We carry tools and supplies to work sites that have no road, flying from a van with a crew of two.
We need a heavy-lift petrol-electric drone with six rotors that can be refuelled on site.

1. It lifts 20 kg of fuel and cargo together at sea level. Tell us what height takes away.
2. The tank holds at least 6 litres of petrol.
3. Empty mass with batteries: 36 kg.
4. On-board supply: 9 kW continuous at 58 V, to suit our spares.
5. Ready to fly, it stays within a 3.2 m circle over the turning blades and is no more than 0.9 m high.
6. For the road it stands on its own feet in a van bay 1.4 m square. The crew stow it by hand, with nothing taken off.
7. A cargo box of 600 by 400 by 200 mm goes under it while it stands. Our slings have shackles for M8 lifting eyes to DIN 580. The slung load can snatch to 2.5 times its weight.
8. If the engine stops in flight, it stays up fully loaded for at least two minutes.
9. A stop button on the aircraft (16 mm panel hole, IEC 60947-5-1) and a radio cut-off each stop rotors, engine and fuel. One broken wire in the stop circuit must not stop more than one rotor.
10. Rotating engine parts within reach are guarded to ISO 13857.
11. It works outdoors in dust and light rain, and lands on grass with up to twice its weight on its feet.
12. It reports position and heading by satellite with the engine running.
13. We build 60 a year. The maker is a light-alloy fabricator with two fitters for each aircraft. A steel mould is acceptable only for a piece needed at least 300 times a year.

# The design

**What has to be lifted**

1. **Take-off mass.** My estimate by groups is cage 3.9, landing gear 1.9, hub 3.8, power pack 12.8, tank 1.3, batteries 3.9, arms 9.3 and rotors 4.2 kg, about 41 kg in all. That is over the 36 kg asked for, so I size everything for the heavier aircraft: 41 + 20 = 61 kg, or 600 N, which is 100 N a rotor.

2. **Propellers of 864 mm, 1,000 mm from the centre.** Neighbouring tips clear by 1,000 - 864 = 136 mm, and the swept circle is 2,864 mm. Each rotor is estimated to hover at 3,100 rpm with 3.6 N m, and the six draw about 8.0 kW. A 762 mm propeller needs 864/762 = 1.13 times the power for the same thrust. That is 9.1 kW, more than the generator gives.

3. **Direct-drive motors.** They are rated 4.2 N m, with 7.5 peak. At 4,300 rpm thrust grows to 100 × (4,300/3,100)² = 190 N and torque to 6.9 N m, so the six lift 1.9 times the weight. Without a gearbox there is nothing to lubricate in the pod. A 12 mm stainless shaft runs in two 6001 bearings. The lower one takes the thrust, and the upper one slides against a wave washer.

**Where the heavy things go**

4. **Engine and tank hang under the hub.** Stacked on top, the mounted engine (167 mm to the top of its heads) and the tank (92 mm) would reach 705 + 259 = 964 mm, over the height limit. Below, they stand in a welded cage of 6061-T6 tube: a floor frame, six uprights, and a strut from each upright to its arm. The roof vent is then the highest point, at 812 mm.

5. **The tank sits on the centre line**, so burning fuel does not shift the trim. It holds nearly 7 litres to its fill limit. Petrol above a hot engine is the price. A bright aluminium shield lies between them, two firewalls stand between exhaust and petrol pumps, and a normally closed valve shuts the pick-up. The shield ends 125 mm from the centre line and the filler stands at 222 mm, so spilt petrol can reach the engine: missed. The shield must become a drip tray under tank and filler, drained clear of the exhaust. Its way over the radiators, which need that room when they are fitted, is still to be worked out.

6. **Cargo hangs from the engine's two bearers.** Each is a 40 × 20 × 2 channel spanning 433 mm. At 2.5 g, cargo and power pack bend it with about 22 N m, or 22,000/393 mm³ = 56 MPa at the engine mounts' holes. The four eyes, M8 with DIN 580 rings, hang 12 mm below the webs, so that a shackle passes.

**Arms that fit the van**

7. **The arms fold downward, 472 mm from the centre.** Rigid arms would need 2.1 m, even with the blades turned inboard. Arms that fold sideways fail too: neighbouring hinges are 472 mm apart, and a rotor 528 mm from its hinge would land on the next one. Folded down, with the blades turned inboard, the aircraft is about 1.2 m across and the pods stay some 55 mm off the ground.

8. **Lift closes the joint.** Full thrust gives 190 × 0.528 = 100 N m. Butt faces above the pin take it in compression, about 2 kN over a lever of some 50 mm. The 8 mm pin sees 2,000/(2 × 50) = 20 MPa in shear. The latch holds only the arm's own weight on the ground, under 190 N, or 380 N in a landing at twice the weight. Disc springs and friction washers are set to brake the fall with 7 N m.

9. **Arm tubes of 45 × 1.5 mm.** At the hinge weld the moment is 190 × 0.475 = 90 N m, which gives 42 MPa, where the weld leaves a yield strength of about 105. Its fatigue life is still to be worked out. The welded stubs inboard have a 2 mm wall.

**Power that survives a stopped engine**

10. **A 10.8 kW boxer two-stroke turns a 9 kW generator.** Its 13 N m at 7,000 rpm is 9.5 kW at the shaft. Hovering fully loaded takes 8.3 kW with accessories, so only 0.7 kW is left.

11. **Two 7-cell 12 Ah packs in series** cover the peaks and an engine failure. At 160 A a full charge lasts 12/160 × 60 = 4.5 minutes. Full thrust draws 6 × 67 = 402 A, for ten seconds at most.

12. **Two stop loops instead of a main contactor.** A contactor that failed would drop all six rotors. Here either loop can hold up seven separate run lines, six for the rotors and one for the engine. The button or the cut-off opens both loops.

**Feet, guard and instruments**

13. **Four splayed legs on two skids.** Twice the weight is 300 N a leg. The foot stands 137 mm outside the leg's top, and a cross brace 150 mm below the top takes the spread as a tie: 300 × 137/150 = 274 N. The braces stand 491 mm apart in the clear, which leaves room for the box.

14. **The generator guard** has 4 mm slots 3.5 mm from the rotor, and 6 mm holes 5 mm from its nose.

15. **The flight controller and both satellite antennas share a soft tray.** Four dampers of 0.6 N/mm under 0.28 kg bounce at 15 Hz, well below the rotors' 52 Hz in hover. The antennas are over 300 mm from the spark plugs.

**Making, at 60 aircraft a year**

- Tubes: 6061-T6, sawn and notched, with 3 mm vents where welding would close them. They are TIG welded in a jig, then painted.
- Hub deck, trays, shield, tank straps: laser-cut 5052 with plain square bends and open corners, except that the drip tray's must be welded tight, and the holes for its studs sealed.
- Hinges, latches, pods, leg brackets: milled 6061. There is no casting tool to recover.
- Bells, motor bases, shafts, sleeves: turned.
- Blades (360 of each hand a year), pod covers and lamp blocks (360 each): injection moulded, each above the 300 a year that allow a steel mould. The blades are PA6-GF30 so far, and their roots are cored from both faces.
- Canopy: vacuum formed ASA. Tank: rotationally moulded HDPE. Both use simple tools.
- Cord grip, canopy lugs, fold liners, roof vent: printed PA12.
- Bought: engine set, motor kits, bearings, controllers, batteries, radiators, pumps, valves, sounder, plugs and fasteners.

**Cables and hoses**

- 25 mm² leads join generator and batteries to a distribution board in the hub, which has an 80 A fuse for each arm.
- One sheathed lead runs through each hinge. A coil in the arm holds 70 mm of slack, and folding takes 55.
- The fuel return ends above the fuel, and the vent hose has no dip.

**Assembly and service**

1. Weld and paint the cage; weld the landing gear separately.
2. Lift the hub floor under the arm stubs, add clamps and deck, and lower the board through the deck's opening.
3. Strap in the tank, turning it 15 degrees on its way up, and hang the shield.
4. Build engine and shelves on the bearers, and lift them in from below.
5. Fit radiators, rectifier and batteries, then the landing gear with shims.
6. Build each arm on the bench, pin it, and set the latch and the fold's drag.
7. Fit avionics and canopy, test without blades on a bench supply, add the propellers, and plug in the batteries last. Pulling those plugs is the lock-out for service.

**Check against the brief**

1. Payload 20 kg at sea level: not shown yet. The 0.7 kW to spare is 8% of the supply and rests on estimates, so a propeller's power at 100 N must be measured before release. Take off 1 kg for each 200 m of density altitude. Snatch load: 56 MPa in the bearers, and 33 MPa in their welded tabs, which carry 200 N each at 16 mm from the rail. Yield is about 240 MPa, and 105 beside a weld, so even double the stress, with two eyes taking all, stays below it: met.
2. Fuel: nearly 7 litres, met.
3. Empty mass: about 41 kg, missed by 5 kg. Do you accept 41 kg? Carbon arm tubes would save under 1 kg, and an 8 kg engine set of this power cannot give up the other 4.
4. Supply: 9 kW at 58 V by rating, but not proven. With 60 W lost in the rectifier, the generator must be 9.06/9.5 = 95% efficient. If a continuous run shows less, the engine must turn nearer its 7,500 rpm. Cooling with two 4.5 kW radiators is to be tested.
5. Flying size: 2,864 mm circle and 812 mm high, met.
6. Stowed: about 1.2 m across, met.
7. Cargo box: 442 mm between the legs where it slides in over a skid, 491 mm between braces, 732 mm between skids and 288 mm under the eyes, met.
8. Engine failure: 4.5 minutes by charge, to be tested.
9. Stop circuit: met by its layout, fault tests to follow. The button's 16.2 mm hole is the IEC 60947-5-1 size for 16 mm: met.
10. Generator guard: met as drawn, but with nothing for tolerance. The 4 mm slots need 2 mm and have 3.5, but any wider they would need 10. The nose holes need 5 mm and have just 5. Both must shrink to 3.5 mm, which needs only 2. The propellers have none. The stop button lies within their ring, so a sounder beside it, 100 dB at 1 m, warns for five seconds before they start, and the crew must start them, and stop them once they turn, by radio from outside. Whether the sounder is heard over the running engine is to be tested.
11. Light rain: missed, as water can reach the fold's washers. The rest of the aircraft in rain, dust and hard landings: to be tested.
12. Satellite position and heading: provided for, to be tested with the ignition running.
13. Volume and tooling: met. Fitters' hours are not costed.

Weak spots: blade flutter in moist glass-filled nylon is estimated to start at 4,600 rpm, close above the 4,300 peak, and no blade has been spun. That is a margin of 4,600/4,300 = 1.07 where 1.2 is needed: missed. A stiffer blade, perhaps of dearer carbon-filled nylon, must hold to 1.2 × 4,300 = 5,160 rpm, soaked and warm, in a screened spin test on a stronger motor than its own. By estimate it has to be (5,160/4,600)² = 1.26 times as stiff in twist, and its material and section are still to be chosen. The fold's 7 N m needs a friction coefficient of about 0.45, so its washers must stay dry and free of grease. Rain would let an arm drop on the crew, so each washer needs a seal, with larger knuckles to hold it, and the drag a test after soaking. The knuckles can grow by less than 3 mm before they meet the folded arm, so the pin must go lower, and the fold's travel and the lead's slack are to be worked out anew.

The model below has no stiffer blades, drip tray, washer seals or smaller guard slots and holes yet. It is not released to you until they are in it, every sum still owed is done, every test named above is passed, and you have accepted the weight.

design.py (build123d, millimetres) builds the pieces and their assembly, and ends with product, the parts list, where each made piece names the folder of its shop programs. Its other words: bodies: what moves as one, the first standing still; joins: how the copies of a body hold; joints: a tree, each at 0 in the pose drawn; stops: copies that meet at the end of a range; loops: pins that close a linkage; springs: their two ends; cables: drawn only; order: each copy with the way it comes from, and how far; show: about six seconds of the product at work; carries: the load of its use; yearly: how many are made in a year; spec: the ratings, loads, sizes and flows of such a product; drives: what moves each axis; tools: tool points with their payload; balances: it walks, flies, swims or balances. Part 1 of 5:

FILE: design.py
"""Heavy-lift petrol-electric hexacopter. The nose is +x; arms count anticlockwise from the front left one."""
import functools
import math

from build123d import *


# ---------------------------------------------------------------- layout
ARMS = 6
ARM_ANGLES = [30 + 60 * k for k in range(ARMS)]
ARM_Z = 678
MOTOR_R = 1000
FOLD_R = 472
RING_R = 385
POST_R = 245
ROTOR_ANGLES = [121, 4, 63, 121, 3, 60]
CLOCKWISE = (1, 3, 5)  # neighbours turn opposite ways
CLEAR = {3: 3.4, 4: 4.5, 5: 5.5, 6: 6.6, 8: 9}  # clearance holes
PITCH = {3: 0.5, 4: 0.7, 5: 0.8, 6: 1, 8: 1.25, 10: 1.5, 32: 2}
CLINCH = {4: (5.4, 7.9), 5: (6.4, 8.7)}  # shank, body
RIVET_NUTS = {3: (5, 8, 0.8, 9, 3.7, 3.7), 5: (7, 10, 1, 13, 5.5, 5.6)}  # hole, head, its height, length, thread's length, neck's bore
LEAD_IN = 0.5

# ---------------------------------------------------------------- welded cage
ARM_D, ARM_WALL, STUB_WALL = 45, 1.5, 2
STUB_FROM = 150
TIE_D, POST_D, STRUT_D, TRUSS_WALL, TIE_WALL = 25, 22, 20, 1.5, 1  # the ties and corner diagonals carry little
ROOT_GAP = 0.1
NOTCH_LAND = 1.5
VENT_D = 3
STRUT_Z = 455
DIAGONAL_Y, DIAGONAL_Z = 242, 545
FLOOR_Z = 350
FLOOR_X, FLOOR_Y = 212, POST_R
RAIL_W, RAIL_H, RAIL_WALL, RAIL_R = 25, 30, 1.5, 2
RAIL_Z = FLOOR_Z - RAIL_H / 2
SADDLE_X, SADDLE_L, SADDLE_T, SADDLE_R = 82, 40, 1.5, 1.5
BEARER_X = 110
TAB_W, TAB_L, TAB_T, TAB_R = 36, 28, 4, 6
TAB_HOLE = 16  # from the rail
STAY_W, STAY_L, STAY_T, STAY_HOLE, STAY_RISE = 24, 35, 3, 24, 20  # the battery trays' tabs on the uprights
POST_TAB_W, POST_TAB_HOLE, POST_TAB_BACK = 18, 30, 7  # the radiators' tab, from the upright's axis

# ---------------------------------------------------------------- landing gear
SKID_D, SKID_WALL, SKID_L, SKID_Y = 28, 2, 810, 380
LEG_D, LEG_WALL, BRACE_D = 25, 2, 25
LEG_FOOT_X, BRACE_Z = 312, 162
BRACKET_X, BRACKET_W, BRACKET_T, BRACKET_H = 204, 41, 6, 28
BRACKET_FOOT, BRACKET_REACH, BRACKET_R = 8, 36, 4
BRACKET_PITCH, BRACKET_HOLE = 18, 6.6  # the M5 screws' play takes up the two weldments' scatter along the rail
SHIM_T, SHIM_HOLE, BRACKET_LEAD = 1, 6, 1  # shims of 0.5 to 2.5 take it up across the frame, and bear on the rivet nuts' heads
PACKER_T, PACKER_HOLE = RIVET_NUTS[5][2], RIVET_NUTS[5][1] + 0.5  # level with those heads, so that the bracket cannot rock on them
LEG_TOP = Vector(BRACKET_X, FLOOR_Y - 2, FLOOR_Z - RAIL_H - BRACKET_FOOT)
LEG_FOOT = Vector(LEG_FOOT_X, SKID_Y, SKID_D / 2)
GUSSET_T, GUSSET_BASE, GUSSET_RISE, GUSSET_NIP = 3, 46, 52, 5
PLUG_HEAD, PLUG_DEEP, PLUG_GRIP = 6, 13, 0.8

# ---------------------------------------------------------------- hub
SHEET_T, SHEET_R = 1.5, 1.5
CLAMP_RS = (160, 200)
CLAMP_W, CLAMP_T, CLAMP_H, CLAMP_BOLT, CLAMP_GAP = 66, 10, 25.5, 28, 0.5
CLAMP_HOLE = 6.6  # each clamp finds its own stub before its M5 screws are tightened
HUB_FLOOR_Z = ARM_Z - CLAMP_H - SHEET_T
DECK_Z = ARM_Z + CLAMP_H
DECK_TOP = DECK_Z + SHEET_T
HUB_FLOOR_A = 197  # centre to flat
RIM_A, RIM_W, RIM_H = 221.5, 198, 45
DECK_OPENING = 192  # the board comes out through it
WINDOW_R, WINDOW_D = 150, 32
FLOOR_WINDOWS = (0, 60, 120, 180, 240, 300)
FLOOR_WINDOW_R, FLOOR_WINDOW_D = 140, 56
RIM_HOLE_DOWN = 27.5
INLET_W, INLET_H, INLET_DEEP, INLET_FLANGE, INLET_FLANGE_T, INLET_PITCH, INLET_NOSE = 44, 20, 24, 66, 6, 56, 13  # the batteries' sockets
INLET_CUT, PACK_PLUG_L, PACK_POLES = (INLET_W + 0.6, INLET_H + 0.6), 18, 24
SWITCH_SIDE, SWITCH_D, SWITCH_HOLE, SWITCH_TRAVEL, SWITCH_DEEP, SWITCH_PANEL, MUSHROOM_D = 120, 16, 16.2, 4, 28, 2, 29  # IEC 60947-5-1 panel hole, 16
SOUNDER_AT, SOUNDER_D, SOUNDER_L, SOUNDER_DEEP = 50, 30, 18, 14  # beside the button, in a hole of the same size
HEAVY_D, HARNESS_D, POWER_D, PHASE_D = 10, 12, 5, 3.5  # 25 mm2; an arm's sheathed lead and its 6 mm2 cores; a motor's phases
LOOM_D, FAN_LEAD_D, SPARK_D, SIGNAL_D = 5.5, 4.5, 4.5, 3  # the loom has two cores of 2.5 mm2, the fans' lead two of 1 mm2
FUEL_D, BREATHER_HOSE_D, COOLANT_D = 7, 6, 12
RISER_A, RISER_SIDE, LOOM_AT, DATA_AT, RUN_AT = 205, 300, -22, -29, 0  # where leads climb into the hub, and their offsets along that side
GRIP_A, GRIP_FROM, GRIP_TO, GRIP_H, GRIP_CAP, GRIP_GAP, GRIP_SQUEEZE = 183, -40, 28, 8, 8, 0.6, 0.6
GRIP_SCREWS, CAP_SCREWS = ((188, -12), (188, 12)), (-35, 22)
BUNG_L, BUNG_LIP, BUNG_GRIP = 10, 2, 0.6  # holds an arm's lead in the stub's mouth
BOARD_A, BOARD_T, BOARD_RISE, BOARD_HOLE_D = 90, 2, 10, 3.2  # twelve-sided
BOARD_HOLES = [(x, y) for x in (-32, 32) for y in (-32, 32)]
BOARD_Z = HUB_FLOOR_Z + SHEET_T + BOARD_RISE
BOX_SIDES = (0, 180)
SOCKET_L, SOCKET_W, SOCKET_H, SOCKET_PINS, SOCKET_DEPTH, SOCKET_HOLE, PLUG_L = 27, 21, 11, 10.9, 24.6, 3.8, 18  # XT90, for the arms only
TERMINAL_R, TERMINAL_W, TERMINAL_H, LUG_T, LUG_L = 74, 16, 14, 3, 32  # M8 terminals and their cable lugs
TERMINAL_PINS, TERMINAL_PIN_HOLE = [(2.54 * i, 2.54 * j) for i in range(-2, 3) for j in range(-2, 3)], 1.6
TERMINALS = [(BOX_SIDES[0], -PACK_POLES / 2), (BOX_SIDES[1], PACK_POLES / 2), (RISER_SIDE, -PACK_POLES / 2), (RISER_SIDE, PACK_POLES / 2)]  # batteries + and -, generator + and -
HEADER_R, FEED_R = 31, 72
PILOT_SIDES, BUTTON_SIDE, CUT_OFF_SIDE, ENGINE_SIDE = (60, 300), 120, 240, 180  # the headers between those of the arms
# each kind of lead has a plug of its own, which mates with no other socket: the body's width, height and length, then the nose's
PLUGS = {"Signal plug": (9, 7, 8, 7, 5, 5), "Pilot supply plug": (10, 9, 10, 6.5, 6.5, 7), "Load plug": (12, 9, 11, 10, 7, 7),
         "Feed plug": (10.2, 5.2, 10, 8.6, 3.8, 6), "Engine supply plug": (15.6, 8.1, 12, 13.6, 6.4, 8), "Aerial plug": (8, 8, 10, 4.5, 4.5, 5)}
SIGNAL, PILOT_SUPPLY, LOAD, FEED, ENGINE_SUPPLY, COAXIAL = PLUGS
PLUG_TIGHT = 0.04
# the tray carries both antennas as well, and its dampers stand at its radii of gyration: it bounces, rolls and pitches at 14 to 18 Hz, the rotors turn at 42 to 72
DAMPER_D, DAMPER_H = 12, 15
DAMPERS = [(x, y) for x in (-103, 103) for y in (-18, 18)]
TRAY_L, TRAY_W, TRAY_T, TRAY_RIM = 324, 58, 1, 12  # a channel, whose rims stop 4 above the deck
TRAY_WINDOW_X, TRAY_WINDOW_D, ANTENNA_WINDOW_D = 68, 34, 56
TRAY_Z = DECK_TOP + DAMPER_H
UNIT_PITCH = 36  # the two M3 holes of each avionics case
UNIT_R = 150
POWER_SIDE, SPARE_SIDE, RADIO_SIDE, ANTENNA_SIDES = 60, 120, 240, (0, 180)  # the antennas stand over 300 from the spark plugs
PILOT_CASE, POWER_CASE, SPARE_CASE, RADIO_CASE, ECU_CASE = (72, 48, 22), (84, 52, 22), (56, 36, 18), (76, 50, 20), (76, 54, 26)
AERIAL_D, AERIAL_L, AERIAL_OUT = 14, 60, 34  # under the battery trays

# ---------------------------------------------------------------- canopy
SKIRT_Z, EAVE_Z, ROOF_Z = 704, 745, 803
CANOPY_A, CANOPY_DRAFT, CANOPY_CORNER = 239, 3, 270
ROOF_FRONT, ROOF_REAR, ROOF_HALF = -20, -168, 57
CANOPY_WALL, CANOPY_ROUND = 1.6, 4
LUG_SIDES = ((60, 40), (120, -40), (240, -6), (300, -44))  # side, and offset along it
LUG_A, LUG_W, LUG_H = 208, 30, 16
VENT_X, VENT_L, VENT_W, VENT_H, VENT_PITCH, VENT_BORE = -144, 42, 26, 9, 28, 12

# ---------------------------------------------------------------- fold joint, x from the butt faces
FORK_L, TONGUE_L, SPIGOT_L, FOLD_BORE = 52, 53, 15, 38
FORK_SPIGOT, TONGUE_SPIGOT = ARM_D - 2 * STUB_WALL - 0.4, ARM_D - 2 * ARM_WALL - 0.4
PIN_Z, KNUCKLE, KNUCKLE_CORNER, HEEL = -34, 10, 6, 12  # the folded tongue stops on the fork's heel, under the pin
TONGUE_W, TONGUE_BACK, BORE_EDGE = 14, 16, 0.5
DRAG_T, DISCS, DISC_D, DISC_BORE, DISC_T, DISC_CONE = 1, 3, 16, 8.2, 0.9, 0.15  # DIN 2093 A 16, nested and set to 2.4 kN: the fold drags with 7 N m
DRAG_PLAY = 0.05  # 0.1 at most: the washers are rubbed down until the tongue slides in, and the nut springs the cheeks shut on them
FORK_W, FORK_BACK, SLOT_W, SLOT_BACK, SLOT_TOP = 28, 18, TONGUE_W + 2 * DRAG_T + DRAG_PLAY, KNUCKLE + 0.5, -20.2
BUTT_LOW, BUTT_RELIEF = 8, 0.5  # the butt faces bear only above this height, far from the pin
LINER_L, LINER_WALL, LINER_SET = 16, 1.5, 1  # the lead bends over these
ROOT_R, SLOT_R = 5.5, 3
CATCH_L, CATCH_W, CATCH_TOP = 7, 10, 32
CATCH_SCREW_Z, CATCH_SCREW_OUT = 28.5, 0.5  # the hook bears on a set screw, turned out until the joint has no play
EAR_L, EAR_W, EAR_FLAT = 29, 15.6, 14
LATCH_X, LATCH_Z, LATCH_PIN, LATCH_HOLE = 22, 30.5, 4, 4.1
LATCH_NOSE, LATCH_TAIL, LATCH_W, LATCH_LOW, LATCH_TOP, LATCH_CORNER, LATCH_EDGE = -15, 76, 24, 27, 41, 6, 4
LATCH_RAMP, LATCH_KNEE, LATCH_TAIL_LOW = 5.5, 32, 33.6
POCKET_W, POCKET_BACK, POCKET_ROOF, HOOK_PLAY = 16, 36, 37, 0.05
POCKET_L = POCKET_BACK + CATCH_L + CATCH_SCREW_OUT + HOOK_PLAY
SPRING_X, SPRING_D, SPRING_WIRE, SPRING_SEAT, SPRING_ROOF, SPRING_FREE = 44, 7.5, 0.9, 21.3, 38, 22
SPRING_POCKET = 9
FOLD_RANGE, LATCH_RANGE = 92.3, 11.75
BUSH_D, BUSH_BORE, BUSH_L, PIN_HOLE, PIN_L, PIN_WASHER_T = 10, 8, 15, 8.02, 30, 1.6  # the drag washers sit on the bush's ends

# ---------------------------------------------------------------- pod, x from the rotor axis, z from the arm's axis
POD_R, POD_TOP, POD_SPLIT, POD_BOTTOM, POD_EDGE = 57, 26, -6, -30, 7  # its shoulder slopes up to the bell's rim
POD_BACK, POD_BACK_W = -76, 60
POD_ROOM_R, POD_DECK, POD_ROOM_STEP = 54, 3, 5  # the room steps in under the shoulder
SLEEVE_D, SLEEVE_END, SOCKET_END, WIRE_BORE = 51, -108, -52, 39
SOCKET_D, BOSS_STEP, BOSS_END, WEB_R = 45.15, 19, -48, 10
PINCH_Y, PINCH_REACH, PINCH_H, PINCH_XS = -35, -44, 28, (-100, -85)
SLIT_W, SLIT_SAW, SLIT_Y, SLIT_X = 1.6, 80, -60, -85
KEY_X, KEY_HOLE = -64, 3.2  # the screw that clocks the pod
BOSS_R, BOSS_D = 49, 11
ESC_BOSSES, COVER_BOSSES = [(0, BOSS_R), (0, -BOSS_R)], [(51.5, 0), (-38.5, 38), (-38.5, -38)]
PHASE_Y, PHASE_HOLE = 36, 13  # one of twelve air holes under the motor takes its leads
ESC_W, ESC_L, ESC_H, ESC_PLATE, ESC_PLATE_R, LEDGE_Y = 44, 84, 14, 2, 54.5, 46  # the controller's base plate lies on two ledges, in thermal paste
FIN_FIELD = (40, 56)  # its fins stand out through the cover
COVER_WALL, COVER_ROUND, COVER_DRAFT, SHUT_OFF, COVER_SEAT, COVER_SINK, COVER_POST = 1.8, 18, 1.5, 3, 3, 6.2, 9.4
LAMP_X, LAMP_L, LAMP_OUT, LAMP_H, LAMP_PITCH, LAMP_Y, LAMP_D = -138, 57, 53, 50, 32, -38, 12
LAMP_IN, LAMP_WALL, LAMP_ROUND, LAMP_DRAFT, LAMP_SEAT, LAMP_SINK = 12, 2, 6, 2, 3, 7.2
LAMP_WIRE_HOLE, LAMP_POST = 6, ARM_D / 2 + RIVET_NUTS[3][2]  # the block's posts stand on rivet nuts

# ---------------------------------------------------------------- motor
BELL_D, BELL_LOW, BELL_TOP, BELL_ROOF, BELL_EDGE = 100, 29, 57, 2.5, 2.5
BELL_VENT_R, BELL_VENT_D, BELL_VENT_ANGLES = 37, 10, (45, 75, 105, 135, 225, 255, 285, 315)
RING_D, RING_LOW, RING_TOP, RING_STEEL, MAGNETS = 97, 33, 52, 1.5, 42
BELL_SEAT, BELL_STEP, BELL_HUB_D, BELL_HUB_LOW, COLLAR_D = 97.1, 92, 34, 48, 16
STATOR_D, STATOR_LOW, STATOR_TOP, STATOR_BORE, STATOR_TEETH, AIR_GAP = 88, 35, 50, 40.05, 36, 0.5
BASE_LOW, BASE_TOP, BASE_PILOT, BASE_FLANGE, BASE_FLANGE_T, BASE_STEP, BASE_TOWER = 17, 47, 33.9, 58, 5, 43, 40
PILOT_HOLE, BASE_BORE, BASE_PCD = 34, 24, 48
BEARING_D, BEARING_W, BEARING_RING, SHAFT_D, BEARING_SEAT = 28, 8, 17.1, 12, 27.98  # 6001; the lower one takes the thrust, in an N7 seat
SLIDING_SEAT, WAVE_D, WAVE_BORE, WAVE_T, WAVE_H = 28.02, 27.6, 23, 0.3, 1.4  # the upper one slides in an H7 seat, on a wave washer of 40 N
SHAFT_HEAD, SHAFT_HEAD_H, SHAFT_SHOULDER, SHAFT_END, SHAFT_NECK, SHAFT_NECK_L = 15.96, 3, 18, 3, 7.8, 3  # M10 end
SHAFT_HOLE, SPACER_BORE = 11.97, 12.2

# ---------------------------------------------------------------- propeller
PROP_D, PIVOT_R, ROOT_W, ROOT_T, ROOT_L = 864, 34, 38, 10, 22  # a blade pulls 3.8 kN at 4300 rpm: 17 MPa beside its eye
SHANK_T, EYE_BOSS, ROOT_RIM, ROOT_WEB = 6.5, 24, 5, 4.5  # the root is cored from both faces, between the eye's boss and a rim
HUB_W, HUB_BAR_T, HUB_BOSS_L, WASHER_D, WASHER_T, STRAP_T, STRAP_HOLE, HUB_PILOT = 30, 10.5, 29, 30, 1, 4, 6.2, 16
EYE_D, EYE_BORE, PIVOT_D, WASHER_BORE, ROOT_PLAY = 14, 12, 11.97, 12.3, 0.2  # a steel bush in the eye; lift presses the root against the strap
CORD_BORE, CORD_D, CORD_GROOVE, CORD_DEEP = 18, 2, 2.5, 1.4  # an O-ring under the lower washer gives the folding friction of 0.5 N m
HUB_SCREWS = [(x, y) for x in (-9, 9) for y in (-8, 8)]
SEAT_Z = BELL_TOP + HUB_BAR_T
PIVOT_L = ROOT_PLAY + ROOT_T + 2 * WASHER_T
STRAP_Z = SEAT_Z + PIVOT_L
BLADE_Z = STRAP_Z - WASHER_T - ROOT_T / 2
BLADE_L, BLADE_TIP_R, BLADE_RANGE = PROP_D / 2 - PIVOT_R, 8, 91.85
# at even steps from root to tip: leading and trailing edge (y), their heights, thickness, camber, share of the wing section
BLADE_ROWS = [(ROOT_W / 2, -ROOT_W / 2, 0, 0, SHANK_T, 0, 0), (19.5, -25, 2.5, -5, SHANK_T, 0.6, 0.7), (21, -37, 5, -13, SHANK_T, 2, 1), (22, -41, 6, -14, SHANK_T, 2.6, 1),
              (21, -38, 6, -10.5, SHANK_T, 2.5, 1), (20, -35, 5.6, -7.6, 6.4, 2.3, 1), (18.5, -32, 5.2, -5.4, 6, 2.1, 1), (17, -29, 4.9, -3.6, 5.4, 1.9, 1),
              (15.5, -26, 4.6, -2, 4.6, 1.6, 1), (14, -22, 4.3, -0.8, 3.7, 1.4, 1), (12.5, -18, 4, 0.1, 2.9, 1.1, 1), (11, -14, 3.7, 0.8, 2.2, 0.8, 1),
              (9.5, -10, 3.4, 1.3, 1.6, 0.5, 1)]
LEADING_LAND, TRAILING_LAND = 1.2, 0.8

# ---------------------------------------------------------------- power pack
BEARER_W, BEARER_H, BEARER_WALL, BEARER_L, BEARER_TOP = 40, 20, 2, 456, 338
TAB_Y = FLOOR_Y - RAIL_W / 2 - TAB_HOLE
SHELF_T, SHELF_IN, SHELF_OUT, SHELF_BOLT_Y, RIGHT_SHELF, LEFT_SHELF = 2, 147, 228, 156, (-180, 148), (-160, 190)
RIGHT_WINDOWS, LEFT_WINDOWS = [(105, 184, 46)], [(x, 202, 36) for x in (-66, 58)]  # x, y and diameter
FIREWALLS, FIREWALL_H = ((-174, -98), (-80, -42)), 64  # between the exhaust and the petrol pumps
CLIP_X, CLIP_Y, CLIP_D, CLIP_T, CLIP_REACH = -89, 45, 10, 1.2, 12  # the leads across the rear bearer
SHELF_TOP = BEARER_TOP + SHELF_T
MOUNT_Y, MOUNT_D, MOUNT_H = 85, 25, 20
EYE_Y, EYE_DROP, EYE_SHANK = 122, 12, 26  # the cargo eyes hang clear of the bearers' flanges
FOOT_Z, FOOT_T, CRANK_Z = BEARER_TOP + MOUNT_H, 7, 443
CYLINDER_XS, FILTER_AT, GENERATOR_D, GENERATOR_X, GENERATOR_L = (45, 25), (-45, -122), 150, -62, 58
GUARD_X, GUARD_R, GUARD_L, GUARD_T, GUARD_SEAM, GUARD_SET = -50, 78.5, 89, 1, 0.2, 2  # round the generator's rotor; its seam is open by that angle until welded
GUARD_SLOT_W, GUARD_SLOT_L, GUARD_ROWS, GUARD_SLOT_ANGLES = 4, 32, (30, 66), range(10, 351, 5)  # ISO 13857: slots of 4 stand over 2 from the rotor, and holes of 6 stand 5 from it
GUARD_SCREW_Z, GUARD_SCREW_ANGLES, GUARD_HOLE_D, GUARD_HOLE_PITCH, GUARD_RINGS = 5, (90, 210, 330), 6, 8.5, 8
INTAKE_X, INTAKE_Z, INTAKE_D, INJECTOR_Y, INJECTOR_D, INJECTOR_L, INJECTOR_INLET = -30, 20, 30, -88, 15, 34, 29  # heights from the crankshaft
HEAD_Y, HEAD_L, HEAD_SENSOR_Z = 110, 64, 35
PORT_D, PORT_PITCH, PORT_DEEP, PORT_BOSS, PORT_RISE, SENSOR_L = 10, 1, 8, 16, 2, 16  # M10 x 1, for injector, sensors and fuel valve
SILENCER_Y, SILENCER_DROP, SILENCER_L = 108, 60, 146
PIPE_D, PIPE_BEND, PIPE_Y, PIPE_END = 22, -125, 85, -240  # the exhaust leaves aft, above the rail and outside the load
THROTTLE_X, SERVO_X, SERVO_Y, SERVO_Z, HORN_R, HORN_TOP, THROTTLE_RANGE = -20, 50, -65, 510, 16, 17, 35
SERVO_HOLES = [(x, y) for x in (-14.65, 34.85) for y in (-5, 5)]  # standard servo ears
BALL_D, BALL_H = 7, 8
BLOCK_X, BLOCK_Y, BLOCK_L, BLOCK_W, BLOCK_R, BLOCK_FEET, CONTROLLER_H, HOUSING_H = 105, -184, 86, 80, 3, 8, 52, 60
BLOCK_HOLES = [(x, y) for x in (-34, 34) for y in (-30, 30)]
HOUSING_SCREWS = [(x, y) for x in (-28, 28) for y in (-25, 25)]
FIN_PITCH, FIN_GAP, FIN_DEEP, FINS, FIN_FIRST, FIN_CORE_R = 6, 3, 9, 9, 4.5, 6
HOUSING_ROOM_W, HOUSING_ROOM_BACK, HOUSING_ROOM_H, HOUSING_ROOM_R, HOUSING_BAYS = 46, 28, 46, 6, (62, 38)  # open toward the engine
BRIDGE_SIZE, BRIDGE_PITCH = (42, 28, 32), 40
BRIDGE_PHASES, BRIDGE_POLES = [(x, 21) for x in (-13, 0, 13)], [(x, 35) for x in (-7, 7)]  # its terminals, on the open side: x and height
PUMP_AT, POT_AT, ECU_AT, COOLANT_AT, SHELF_PITCH = (-68, -190), (-150, -176), (2, -184), (15, 206), 24
POT_D, POT_H = 54, 120
RADIATOR_L, RADIATOR_T, RADIATOR_H, RADIATOR_PITCH, FAN_D, FAN_T = 150, 32, 190, 120, 140, 25
RADIATOR_Y, RADIATOR_GAP, CUSHION_D, CUSHION_H = 176, 60, 15, 8  # the spark plug comes out between the two
SPIGOT_D, SPIGOT_REACH, VOLUTE_D, PUMP_PORT_Z = 8, 16, 28, 16  # the pump's hoses run under the fans, with 50 free between their spigots
ELBOW_D, ELBOW_THREAD, ELBOW_Z, ELBOW_OUT = 16, 12, 12, COOLANT_AT[1] - RADIATOR_Y - RADIATOR_T / 2  # on each radiator's bottom tank
RADIATOR_XS = [COOLANT_AT[0] + s * (RADIATOR_GAP + RADIATOR_L) / 2 for s in (1, -1)]
RADIATOR_Z = SHELF_TOP + CUSHION_H
YOKE_Z = RADIATOR_Z + RADIATOR_H + CUSHION_H
YOKE_W = 20
OUTRIGGER_W, OUTRIGGER_WALL, OUTRIGGER_R, OUTRIGGER_ENDS, OUTRIGGER_ACCESS = 15, 1.5, 2, (-100, 10), 8.5  # the header tank's bracket, along the left upright's outer side
HEADER_AT, HEADER_SEAT, HEADER_D, HEADER_H = (-78, POST_R + (POST_D + OUTRIGGER_W) / 2), 600, 48, 48  # away from the petrol, its cap under open sky
TANK_L, TANK_W, TANK_H, TANK_TOP, TANK_R, TANK_WALL = 300, 320, 92, 640, 20, 3
GROOVE_W, GROOVE_DEEP, GROOVE_R = 17.5, 3, 8
NECK_X, NECK_D, NECK_BORE, NECK_FLANGE, NECK_REACH, NECK_BEND, NECK_RISE = 104, 32, 25, 46, 62, 22, 56  # both mouths stand above the fuel, outside the hub's rim
CAP_D, CAP_H, CAP_THREAD = 38, 5, 12
TURRET_D, TURRET_H, VALVE_Z, VALVE_D, VALVE_L = 24, 23, 15, 18, 40  # the fuel valve is screwed straight into the tank's head, at the crest of the pick-up
BREATHER_D, BREATHER_FLANGE, BREATHER_H, BREATHER_DEEP, BREATHER_OUTLET = 20, 32, 8, 16, 4.7  # in the middle of the roof; its float ends the filling 8 under it
SHIELD_L, SHIELD_W, SHIELD_T, SHIELD_RIM, SHIELD_GAP, SHIELD_Y = 220, 250, 0.6, 9, 4, 90  # bright sheet between engine and tank, on the bands' studs
TANK_Z = TANK_TOP - TANK_H / 2
BAND_X, BAND_W, BAND_T, BAND_EAR, BAND_HOLE = 60, 20, 1.5, 20, 168
BAND_R = TANK_R - GROOVE_DEEP
PAD_L, PAD_T = 240, 18  # squeezed by a quarter
BATTERY_L, BATTERY_T, BATTERY_H = 191, 56.5, 95
FACE_PAD_T, END_PAD_T, END_PAD_L, END_PAD_W, PAD_LEFT = 4, 8, 44, 20, 0.75  # squeezed by a quarter
BOX_T, BOX_Z = 1.2, 530
BOX_W, BOX_H = BATTERY_L + 2 * (BOX_T + PAD_LEFT * END_PAD_T), BATTERY_H + 2 * BOX_T + PAD_LEFT * END_PAD_T
BOX_DEEP = BATTERY_T + BOX_T + 2 * PAD_LEFT * FACE_PAD_T
BOX_HANGER_W, BOX_HANGER_TOP, BOX_PITCH, BOX_SIDE, BOX_SCREW_X, BOX_SCREW_ZS = 130, 694, 96, 26, 17, (22, 82)
BOX_LEDGE, BOX_NOTCH, BOX_NOTCH_LAND, PACK_LEADS = BOX_DEEP - 0.5, 42, 7, 50

LOW = (Align.CENTER, Align.CENTER, Align.MIN)
HIGH = (Align.CENTER, Align.CENTER, Align.MAX)


def polar(r, angle, side=0.0):
    a = math.radians(angle)
    return (r * math.cos(a) - side * math.sin(a), r * math.sin(a) + side * math.cos(a))


CLAMP_HOLES = [polar(r, a, s) for a in ARM_ANGLES for r in CLAMP_RS for s in (-CLAMP_BOLT, CLAMP_BOLT)]
BAND_HOLES = [(x, y) for x in (-BAND_X, BAND_X) for y in (-BAND_HOLE, BAND_HOLE)]
GRIP_HOLES = [polar(r, RISER_SIDE, s) for r, s in GRIP_SCREWS]
WINDOW_AT = polar(WINDOW_R, RISER_SIDE, LOOM_AT)
LUG_HOLES = [polar(LUG_A, a, s) for a, s in LUG_SIDES]
UNIT_HOLES = [polar(UNIT_R, a, s * UNIT_PITCH / 2) for a in (POWER_SIDE, SPARE_SIDE, RADIO_SIDE) for s in (-1, 1)]
TRAY_HOLES = [(s * UNIT_PITCH / 2, 0) for s in (-1, 1)] + [polar(UNIT_R, a, s * UNIT_PITCH / 2) for a in ANTENNA_SIDES for s in (-1, 1)]
BASE_HOLES = [polar(BASE_PCD / 2, 45 + 90 * k) for k in range(4)]
BELL_VENTS = [polar(BELL_VENT_R, a) for a in BELL_VENT_ANGLES]
POD_VENTS = [polar(PHASE_Y, 30 * k) for k in range(12)]
CORNERS = [(1, 1), (-1, 1), (-1, -1), (1, -1)]


# ================================================================ tubes
def notch_start(d, mate, angle):
    """How far from the node a notched tube is sawn off, so that its tips keep a land."""
    a, r, big = math.radians(angle), d / 2, mate / 2 + ROOT_GAP
    turns = [math.radians(t) for t in range(0, 181, 5)]
    nearest = min((math.sqrt(big**2 - (r * math.sin(t)) ** 2) - r * math.cos(t) * math.cos(a)) / math.sin(a) for t in turns)
    return round(2 * (nearest + NOTCH_LAND)) / 2


def tube(d, wall, length, start=None, end=None, vent=None):
    """A tube along X between two nodes. An end is square (None), cut to a plane (its normal), or notched (the mate's diameter, and its angle from X toward Z)."""
    x0 = notch_start(d, *start) if isinstance(start, tuple) else -d if start else 0
    x1 = length - notch_start(d, *end) if end else length
    with BuildPart() as part:
        with BuildSketch(Plane.YZ.offset(x0)):
            Circle(d / 2)
            Circle(d / 2 - wall, mode=Mode.SUBTRACT)
        extrude(amount=x1 - x0)
        if isinstance(start, Vector):
            split(bisect_by=Plane((0, 0, 0), z_dir=start))
        for x, notch in ((0, start), (length, end)):
            if isinstance(notch, tuple):
                with Locations(Location((x, 0, 0), (0, 90 - notch[1], 0))):
                    Cylinder(notch[0] / 2 + ROOT_GAP, 8 * d, mode=Mode.SUBTRACT)
        if vent:  # lets the air out while it is welded
            with Locations((vent, 0, 0)):
                Cylinder(VENT_D / 2, d, align=HIGH, mode=Mode.SUBTRACT)
    return part.part


def along(a, b, up):
    """The place of a tube from a to b, its Z toward up."""
    x = (Vector(b) - Vector(a)).normalized()
    return Plane(a, x_dir=x, z_dir=Vector(up) - x * Vector(up).dot(x)).location


def corner(point, sx, sy):
    return Vector(point.X * sx, point.Y * sy, point.Z)


POST_Y = polar(POST_R, ARM_ANGLES[0])[1]
STRUT_RISE = math.degrees(math.atan2(ARM_Z - STRUT_Z, RING_R - POST_R))
DIAGONAL_RISE = math.degrees(math.atan2(DIAGONAL_Z - FLOOR_Z, DIAGONAL_Y - POST_Y))
LEG_WAY = (LEG_FOOT - LEG_TOP).normalized()
LEG_SKID_ANGLE = math.degrees(math.acos(LEG_WAY.X))
LEG_BRACE_ANGLE = math.degrees(math.acos(LEG_WAY.Y))
BRACE_NODE = LEG_TOP + LEG_WAY * ((BRACE_Z - LEG_TOP.Z) / LEG_WAY.Z)
VENT_AT = 70


def leg_place(sx, sy):
    return along(corner(LEG_TOP, sx, sy), corner(LEG_FOOT, sx, sy), (sx, 0, 0))


def leg_sizes(hand):
    down = Plane(leg_place(1, hand)).to_local_coords(corner(LEG_TOP, 1, hand) - Vector(0, 0, 1))
    return dict(d=LEG_D, wall=LEG_WALL, length=(LEG_FOOT - LEG_TOP).length, start=down, end=(SKID_D, LEG_SKID_ANGLE), vent=VENT_AT)


TIE = dict(d=TIE_D, wall=TIE_WALL, length=RING_R, start=(ARM_D, 60), end=(ARM_D, 120), vent=VENT_AT)
UPRIGHT = dict(d=POST_D, wall=TRUSS_WALL, length=ARM_Z - FLOOR_Z, end=(ARM_D, 90), vent=VENT_AT / 2)
STRUT = dict(d=STRUT_D, wall=TRUSS_WALL, length=math.hypot(ARM_Z - STRUT_Z, RING_R - POST_R), start=(POST_D, 90 + STRUT_RISE), end=(ARM_D, STRUT_RISE), vent=2 * VENT_AT)
DIAGONAL = dict(d=STRUT_D, wall=TIE_WALL, length=math.hypot(DIAGONAL_Z - FLOOR_Z, DIAGONAL_Y - POST_Y),
                start=Vector(math.sin(math.radians(DIAGONAL_RISE)), 0, math.cos(math.radians(DIAGONAL_RISE))), end=(POST_D, 90 - DIAGONAL_RISE), vent=VENT_AT)
BRACE = dict(d=BRACE_D, wall=TRUSS_WALL, length=2 * BRACE_NODE.Y, start=(LEG_D, LEG_BRACE_ANGLE), end=(LEG_D, 180 - LEG_BRACE_ANGLE), vent=VENT_AT)
STUB = dict(d=ARM_D, wall=STUB_WALL, length=FOLD_R - FORK_L - STUB_FROM)
SKID = dict(d=SKID_D, wall=SKID_WALL, length=SKID_L)
ARM_FROM = FOLD_R + TONGUE_L
ARM = dict(d=ARM_D, wall=ARM_WALL, length=MOTOR_R + SOCKET_END - ARM_FROM)
ARM_SIDE_HOLES = [(MOTOR_R - ARM_FROM + LAMP_X + s * LAMP_PITCH / 2, RIVET_NUTS[3][0] if s else LAMP_WIRE_HOLE) for s in (-1, 0, 1)]
ARM_KEY_X = MOTOR_R - ARM_FROM + KEY_X


def make_ring_tie():
    return tube(**TIE)


def make_upright():
    return tube(**UPRIGHT)


def make_strut():
    return tube(**STRUT)


def make_corner_diagonal():
    return tube(**DIAGONAL)


def make_cross_brace():
    return tube(**BRACE)


def make_leg_a():
    return tube(**leg_sizes(1))


def make_leg_b():
    return tube(**leg_sizes(-1))


def make_arm_stub():
    return tube(**STUB)


def make_skid():
    return tube(**SKID)


def make_arm_tube():
    with BuildPart() as arm:
        add(tube(**ARM))
        for x, d in ARM_SIDE_HOLES:
            with Locations(Location((x, 0, 0), (90, 0, 0))):
                Cylinder(d / 2, ARM_D, align=LOW, mode=Mode.SUBTRACT)
        with Locations((ARM_KEY_X, 0, 0)):
            Cylinder(KEY_HOLE / 2, ARM_D, align=HIGH, mode=Mode.SUBTRACT)
    return arm.part


def rail(half, holes=()):
    """A floor rail along X, mitred; its outer face is +y."""
    with BuildPart() as part:
        with BuildSketch(Plane.YZ):
            RectangleRounded(RAIL_W, RAIL_H, RAIL_R)
            RectangleRounded(RAIL_W - 2 * RAIL_WALL, RAIL_H - 2 * RAIL_WALL, RAIL_R - RAIL_WALL, mode=Mode.SUBTRACT)
        extrude(amount=half + RAIL_W, both=True)
        for s in (-1, 1):
            split(bisect_by=Plane((s * half, 0, 0), z_dir=(-s, 1, 0)))
        for x in holes:
            with Locations(Location((x, 0, 0), (-90, 0, 0))):
                Cylinder(RIVET_NUTS[5][0] / 2, RAIL_W, align=LOW, mode=Mode.SUBTRACT)
    return part.part


RAIL_HOLES = [sx * (BRACKET_X + s * BRACKET_PITCH / 2) for sx in (-1, 1) for s in (-1, 1)]


def make_side_rail():
    return rail(FLOOR_X, RAIL_HOLES)


def make_end_rail():
    return rail(FLOOR_Y)


BEARER_HOLES = [(s * y, d) for s in (-1, 1) for y, d in ((MOUNT_Y, CLEAR[6]), (EYE_Y, CLEAR[8]), (SHELF_BOLT_Y, CLEAR[5]), (TAB_Y, CLEAR[6]))]
CLIP_HOLES = [(s * CLIP_Y, BEARER_X + CLIP_X - CLIP_REACH) for s in (-1, 1)]


def make_bearer():
    with BuildPart() as bearer:
        with BuildSketch(Plane.YZ):
            Rectangle(BEARER_W, BEARER_H, align=(Align.CENTER, Align.MIN))
            with Locations((0, BEARER_WALL)):
                Rectangle(BEARER_W - 2 * BEARER_WALL, BEARER_H, align=(Align.CENTER, Align.MIN), mode=Mode.SUBTRACT)
        extrude(amount=BEARER_L / 2, both=True)
        for x, d in BEARER_HOLES:
            with Locations((x, 0, 0)):
                Hole(d / 2)
        with Locations(*CLIP_HOLES):
            Hole(CLEAR[4] / 2)
    return bearer.part


OUTRIGGER_HOLES = [(HEADER_AT[0] + s * SHELF_PITCH / 2, 0) for s in (-1, 1)]


def make_header_bracket():
    """Box tube; the header tank's screws go in through its lower wall."""
    start, end = OUTRIGGER_ENDS
    with BuildPart() as bracket:
        with BuildSketch(Plane.YZ.offset(start)):
            RectangleRounded(OUTRIGGER_W, OUTRIGGER_W, OUTRIGGER_R)
            RectangleRounded(OUTRIGGER_W - 2 * OUTRIGGER_WALL, OUTRIGGER_W - 2 * OUTRIGGER_WALL, OUTRIGGER_R - OUTRIGGER_WALL, mode=Mode.SUBTRACT)
        extrude(amount=end - start)
        with Locations(*OUTRIGGER_HOLES):
            Cylinder(CLEAR[4] / 2, OUTRIGGER_W, align=LOW, mode=Mode.SUBTRACT)
            Cylinder(OUTRIGGER_ACCESS / 2, OUTRIGGER_W, align=HIGH, mode=Mode.SUBTRACT)
    return bracket.part


# ================================================================ sheet pieces
def holes(points, d):
    """Round holes for a sketch."""
    with BuildSketch() as sketch:
        with Locations(*points):
            Circle(d / 2)
    return sketch.sketch


def flange(t, r, width, height):
    """A square bend that starts at x = 0 from a sheet on z = 0, and its leg, to an outside height."""
    with BuildPart() as part:
        with BuildSketch(Plane.XZ):
            with Locations((0, r + t)):
                Circle(r + t)
                Circle(r, mode=Mode.SUBTRACT)
            Rectangle(r + t, r + t, align=Align.MIN, mode=Mode.INTERSECT)
            with Locations((r, r + t)):
                Rectangle(t, height - r - t, align=Align.MIN)
        extrude(amount=width / 2, both=True)
    return part.part


def tab(width, length, t, hole_at, d):
    with BuildPart() as part:
        with BuildSketch() as plan:
            Rectangle(width, length, align=(Align.CENTER, Align.MIN))
            fillet(plan.vertices().group_by(Axis.Y)[-1], TAB_R)
        extrude(amount=t)
        with Locations((0, hole_at)):
            Hole(d / 2)
    return part.part


def make_bearer_tab():
    return tab(TAB_W, TAB_L, TAB_T, TAB_HOLE, CLEAR[6])


def make_battery_tab():
    return tab(STAY_W, STAY_L, STAY_T, STAY_HOLE, CLEAR[6])


def make_radiator_tab():
    """Notched round the left upright, whose axis is the origin."""
    with BuildPart() as part:
        with Locations((0, POST_TAB_BACK)):
            add(tab(POST_TAB_W, POST_TAB_HOLE - POST_TAB_BACK + POST_TAB_W / 2, STAY_T, POST_TAB_HOLE - POST_TAB_BACK, CLEAR[5]))
        Hole(POST_D / 2 + ROOT_GAP)
    return part.part


def bracket_plate(t, hole_d, margin):
    """Lies between rail and bracket; y = 0 is the rail's underside."""
    with BuildPart() as plate:
        with BuildSketch():
            with Locations((0, margin)):
                RectangleRounded(BRACKET_W, BRACKET_H - BRACKET_LEAD - margin, 2, align=(Align.CENTER, Align.MIN))
            add(holes(pair((0, RAIL_H / 2), BRACKET_PITCH), hole_d), mode=Mode.SUBTRACT)
        extrude(amount=t)
    return plate.part


def make_bracket_shim():
    """Drops in on to the bracket's foot. Each screw clamps it to its rivet nut's head, so no preload pulls at the rail's wall."""
    return bracket_plate(SHIM_T, SHIM_HOLE, 0)


def make_bracket_packer():
    """Hangs on the rivet nuts' heads."""
    return bracket_plate(PACKER_T, PACKER_HOLE, RAIL_R)


def make_rail_saddle():
    """A wear plate for tie-down straps, over the right rail."""
    with BuildPart() as saddle:
        Box(RAIL_W - RAIL_R - SADDLE_R, SADDLE_L, SADDLE_T, align=(Align.MAX, Align.CENTER, Align.MIN))
        add(flange(SADDLE_T, SADDLE_R, SADDLE_L, RAIL_H))
    return saddle.part


def make_gusset():
    a = math.radians(LEG_SKID_ANGLE)
    with BuildPart() as gusset:
        with BuildSketch():
            Polygon((GUSSET_NIP, 0), (GUSSET_BASE, 0), (GUSSET_RISE * math.cos(a), GUSSET_RISE * math.sin(a)), (GUSSET_NIP * math.cos(a), GUSSET_NIP * math.sin(a)), align=None)
        extrude(amount=GUSSET_T)
    return gusset.part


def make_hub_floor():
    with BuildPart() as floor:
        with BuildSketch() as plan:
            RegularPolygon(HUB_FLOOR_A, 6, major_radius=False, rotation=30)
            fillet(plan.vertices(), 20)
            add(holes(CLAMP_HOLES, CLAMP_HOLE), mode=Mode.SUBTRACT)
            add(holes(BOARD_HOLES + GRIP_HOLES, CLEAR[3]), mode=Mode.SUBTRACT)
            add(holes(BAND_HOLES, CLINCH[5][0]), mode=Mode.SUBTRACT)
            add(holes([polar(FLOOR_WINDOW_R, a) for a in FLOOR_WINDOWS], FLOOR_WINDOW_D), mode=Mode.SUBTRACT)
        extrude(amount=SHEET_T)
    return floor.part


DECK_A = RIM_A - SHEET_T - SHEET_R
DECK_HOLES = [(CLAMP_HOLES, CLAMP_HOLE), (LUG_HOLES, CLEAR[4]), (UNIT_HOLES + DAMPERS, CLEAR[3]), ([(0, 0)], DECK_OPENING), ([WINDOW_AT], WINDOW_D),
              ([polar(UNIT_R, a) for a in ANTENNA_SIDES], ANTENNA_WINDOW_D)]
RIM_HOLES = [(a, s * pitch / 2, d) for a in BOX_SIDES for s in (-1, 1) for pitch, d in ((INLET_PITCH, CLEAR[3]), (BOX_PITCH, CLINCH[5][0]))] + [(SWITCH_SIDE, s, SWITCH_HOLE) for s in (0, SOUNDER_AT)]


def deck_plan():
    with BuildSketch() as plan:
        Polygon(*[polar(DECK_A, 60 * k, s * RIM_W / 2) for k in range(6) for s in (-1, 1)], align=None)
        for points, d in DECK_HOLES:
            add(holes(points, d), mode=Mode.SUBTRACT)
    return plan.sketch


def make_hub_deck():
    """The hub's top plate; its six flanges are the dark rim."""
    with BuildPart() as deck:
        extrude(deck_plan(), amount=SHEET_T, dir=(0, 0, 1))
        with Locations(*[Rot(0, 0, 60 * k) * Pos(DECK_A, 0, SHEET_T) * Rot(180, 0, 0) for k in range(6)]):
            add(flange(SHEET_T, SHEET_R, RIM_W, RIM_H))
        for a, s, d in RIM_HOLES:
            with Locations(Rot(0, 0, a) * Pos(RIM_A, s, SHEET_T - RIM_HOLE_DOWN) * Rot(0, 90, 0)):
                Cylinder(d / 2, 3 * SHEET_T, mode=Mode.SUBTRACT)
        with Locations(*[Rot(0, 0, a) * Pos(RIM_A, 0, SHEET_T - RIM_HOLE_DOWN) for a in BOX_SIDES]):
            Box(3 * SHEET_T, *INLET_CUT, mode=Mode.SUBTRACT)
    return deck.part


TRAY_BENDS = [(Rot(0, 0, turn) * Pos(TRAY_W / 2 - 2 * TRAY_T, 0), TRAY_L) for turn in (90, 270)]


def tray_plan():
    with BuildSketch() as plan:
        Rectangle(TRAY_L, TRAY_W - 4 * TRAY_T)
        add(holes(DAMPERS + TRAY_HOLES, CLEAR[3]), mode=Mode.SUBTRACT)
        add(holes(pair((0, 0), 2 * TRAY_WINDOW_X), TRAY_WINDOW_D), mode=Mode.SUBTRACT)
    return plan.sketch


def make_avionics_tray():
    """Lies on its back."""
    with BuildPart() as tray:
        extrude(tray_plan(), amount=TRAY_T, dir=(0, 0, 1))
        for place, width in TRAY_BENDS:
            with Locations(place):
                add(flange(TRAY_T, TRAY_T, width, TRAY_RIM))
    return tray.part

def make_guard_band():
    """Rolled; its seam lies on +x."""
    with BuildPart() as band:
        with BuildSketch(Plane.XZ):
            with Locations((GUARD_R, 0)):
                Rectangle(GUARD_T, GUARD_L, align=Align.MIN)
        revolve(axis=Axis.Z, revolution_arc=360 - GUARD_SEAM)
        wall = lambda angle, z: Plane((*polar(GUARD_R, angle), z), x_dir=(0, 0, 1), z_dir=(*polar(1, angle), 0))
        with BuildSketch(*[wall(a, z) for a in GUARD_SLOT_ANGLES for z in GUARD_ROWS]):
            SlotOverall(GUARD_SLOT_L, GUARD_SLOT_W)
        extrude(amount=2 * GUARD_T, both=True, mode=Mode.SUBTRACT)
        with BuildSketch(*[wall(a, GUARD_SCREW_Z) for a in GUARD_SCREW_ANGLES]):
            Circle(CLEAR[4] / 2)
        extrude(amount=2 * GUARD_T, both=True, mode=Mode.SUBTRACT)
    return band.part


def make_guard_end():
    with BuildPart() as end:
        with BuildSketch():
            Circle(GUARD_R - ROOT_GAP)
            for ring in range(1, GUARD_RINGS + 1):
                with PolarLocations(ring * GUARD_HOLE_PITCH, 6 * ring):
                    Circle(GUARD_HOLE_D / 2, mode=Mode.SUBTRACT)
        extrude(amount=GUARD_T)
    return end.part


def shelf_plan(ends, fixings, windows):
    with BuildSketch() as plan:
        with Locations((ends[0], SHELF_IN)):
            RectangleRounded(ends[1] - ends[0], SHELF_OUT - SHELF_IN, 4, align=Align.MIN)
        add(holes([(x, TAB_Y) for x in (-BEARER_X, BEARER_X)], CLEAR[6]), mode=Mode.SUBTRACT)
        add(holes([(x, SHELF_BOLT_Y) for x in (-BEARER_X, BEARER_X)], CLEAR[5]), mode=Mode.SUBTRACT)
        add(holes(fixings, CLEAR[4]), mode=Mode.SUBTRACT)
        for x, y, d in windows:
            add(holes([(x, y)], d), mode=Mode.SUBTRACT)
    return plan.sketch


def pair(at, pitch):
    return [(at[0] + s * pitch / 2, at[1]) for s in (-1, 1)]


RIGHT_FIXINGS = [*pair(PUMP_AT, SHELF_PITCH), *pair(ECU_AT, SHELF_PITCH), *pair(POT_AT, SHELF_PITCH)]
LEFT_FIXINGS = pair(COOLANT_AT, SHELF_PITCH)
RADIATOR_FEET = [at for x in RADIATOR_XS for at in pair((x, RADIATOR_Y), RADIATOR_PITCH)]
YOKE_HOLES, YOKE_BOLT = [RADIATOR_FEET[0], RADIATOR_FEET[3]], (-POST_TAB_HOLE, POST_R)
BLOCK_FIXINGS = [(BLOCK_X + x, BLOCK_Y + y) for x, y in BLOCK_HOLES]
FIREWALL_BENDS = [(Pos(-(x0 + x1) / 2, SHELF_IN) * Rot(0, 0, -90), x1 - x0) for x0, x1 in FIREWALLS]


def right_shelf_plan():
    """Turned half round, as the left one lies."""
    return shelf_plan((-RIGHT_SHELF[1], -RIGHT_SHELF[0]), [(-x, -y) for x, y in RIGHT_FIXINGS + BLOCK_FIXINGS], [(-x, y, d) for x, y, d in RIGHT_WINDOWS])


def make_right_shelf():
    with BuildPart() as shelf:
        extrude(right_shelf_plan(), amount=SHELF_T, dir=(0, 0, 1))
        for place, width in FIREWALL_BENDS:
            with Locations(place):
                add(flange(SHELF_T, SHELF_T, width, FIREWALL_H))
    return shelf.part


def make_left_shelf():
    with BuildPart() as shelf:
        extrude(shelf_plan(LEFT_SHELF, LEFT_FIXINGS + RADIATOR_FEET, LEFT_WINDOWS), amount=SHELF_T, dir=(0, 0, 1))
    return shelf.part


def make_radiator_yoke():
    """Stays the radiators' tops from the upright."""
    (front, y), (rear, _) = YOKE_HOLES
    half = YOKE_W / 2
    with BuildPart() as yoke:
        with BuildSketch() as plan:
            with Locations((rear - half, y - half)):
                Rectangle(front - rear + YOKE_W, YOKE_W, align=Align.MIN)
                Rectangle(YOKE_W, YOKE_BOLT[1] - y + YOKE_W, align=Align.MIN)
            fillet(plan.vertices(), TAB_R)
            add(holes(YOKE_HOLES, CLEAR[4]), mode=Mode.SUBTRACT)
            add(holes([YOKE_BOLT], CLEAR[6]), mode=Mode.SUBTRACT)
        extrude(amount=SHELF_T)
    return yoke.part


BAND_HALF = TANK_W / 2 - GROOVE_DEEP + 0.5
BAND_LOW = TANK_TOP - TANK_H + GROOVE_DEEP - BAND_T
BAND_H = HUB_FLOOR_Z - BAND_LOW


def make_tank_band():
    with BuildPart() as band:
        Box(2 * (BAND_HALF - BAND_R), BAND_W, BAND_T, align=LOW)
        for turn in (0, 180):
            with Locations(Rot(0, 0, turn)):
                with Locations((BAND_HALF - BAND_R, 0, 0)):
                    add(flange(BAND_T, BAND_R, BAND_W, BAND_H / 2))
                with Locations(Location((BAND_HALF + 2 * BAND_T, 0, BAND_H), (0, 180, 0))):
                    add(flange(BAND_T, BAND_T, BAND_W, BAND_H / 2))
                    Box(BAND_EAR - 2 * BAND_T, BAND_W, BAND_T, align=(Align.MAX, Align.CENTER, Align.MIN))
                with Locations((BAND_HOLE, 0, BAND_H)):
                    Cylinder(CLEAR[5] / 2, 4 * BAND_T, mode=Mode.SUBTRACT)
        with Locations((-SHIELD_Y, 0), (SHIELD_Y, 0)):
            Hole(4 / 2)
    return band.part


SHIELD_HOLES = [(x, y) for x in (-BAND_X, BAND_X) for y in (-SHIELD_Y, SHIELD_Y)]
SHIELD_Z = BAND_LOW - SHIELD_GAP
SHIELD_BENDS = [(Rot(0, 0, turn) * Pos(reach / 2 - 2 * SHIELD_T, 0), width - 8 * SHIELD_T)
                for turn, reach, width in ((0, SHIELD_L, SHIELD_W), (180, SHIELD_L, SHIELD_W), (90, SHIELD_W, SHIELD_L), (270, SHIELD_W, SHIELD_L))]


def shield_plan():
    with BuildSketch() as plan:
        Rectangle(SHIELD_L - 4 * SHIELD_T, SHIELD_W - 4 * SHIELD_T)
        add(holes(SHIELD_HOLES, CLEAR[4]), mode=Mode.SUBTRACT)
    return plan.sketch


def make_heat_shield():
    with BuildPart() as shield:
        extrude(shield_plan(), amount=SHIELD_T, dir=(0, 0, 1))
        for place, width in SHIELD_BENDS:
            with Locations(place):
                add(flange(SHIELD_T, SHIELD_T, width, SHIELD_RIM))
    return shield.part


def make_tank_pad():
    with BuildPart() as pad:
        Box(BAND_W, PAD_L, PAD_T, align=LOW)
    return pad.part


HANGER_Z = DECK_TOP - RIM_HOLE_DOWN - BOX_Z
BOX_BEND = 2 * BOX_T
STAY_Y = POST_Y - math.sqrt((POST_D / 2) ** 2 - (RIM_A - STAY_T - polar(POST_R, ARM_ANGLES[0])[0]) ** 2)
STUD_HOLES = [(STAY_RISE, s * (STAY_Y - STAY_HOLE)) for s in (-1, 1)]


def battery_tray_plan():
    with BuildSketch() as plan:
        with Locations((BOX_BEND, 0)):
            Rectangle(BOX_H - BOX_BEND, BOX_W - 2 * BOX_BEND, align=(Align.MIN, Align.CENTER))
            Rectangle(BOX_HANGER_TOP - BOX_Z - BOX_BEND, BOX_HANGER_W, align=(Align.MIN, Align.CENTER))
        with Locations((HANGER_Z - INLET_H / 2 - 2, 0)):  # round the battery's socket
            RectangleRounded(BOX_H, INLET_FLANGE, 3, align=(Align.MIN, Align.CENTER), mode=Mode.SUBTRACT)
        fillet(plan.vertices().group_by(Axis.X)[-1], 8)
        add(holes([(HANGER_Z, s * BOX_PITCH / 2) for s in (-1, 1)], CLEAR[5]), mode=Mode.SUBTRACT)
        add(holes(STUD_HOLES, 5), mode=Mode.SUBTRACT)
    return plan.sketch


def make_battery_tray():
    """Lies on its back: x is up, z points away from the hub."""
    with BuildPart() as tray:
        extrude(battery_tray_plan(), amount=BOX_T, dir=(0, 0, 1))
        with Locations(Location((BOX_BEND, 0, 0), (0, 0, 180))):
            add(flange(BOX_T, BOX_T, BOX_W - 4 * BOX_BEND, BOX_LEDGE))
        for s in (-1, 1):
            with Locations(Location((BOX_H / 2 + BOX_BEND, s * (BOX_W / 2 - BOX_BEND), 0), (0, 0, 90 * s))):
                add(flange(BOX_T, BOX_T, BOX_H - 2 * BOX_BEND, BOX_SIDE))
        with Locations(*[Location((x, 0, BOX_SCREW_X), (90, 0, 0)) for x in BOX_SCREW_ZS]):
            Cylinder(CLINCH[4][0] / 2, 2 * BOX_W, mode=Mode.SUBTRACT)
        with Locations(Location((0, 0, AERIAL_OUT), (0, 90, 0))):
            Cylinder(CLEAR[4] / 2, 4 * BOX_T, mode=Mode.SUBTRACT)
    return tray.part


COVER_W = BOX_W + 2 * BOX_T + 0.6
COVER_DEEP = BOX_DEEP + BOX_T
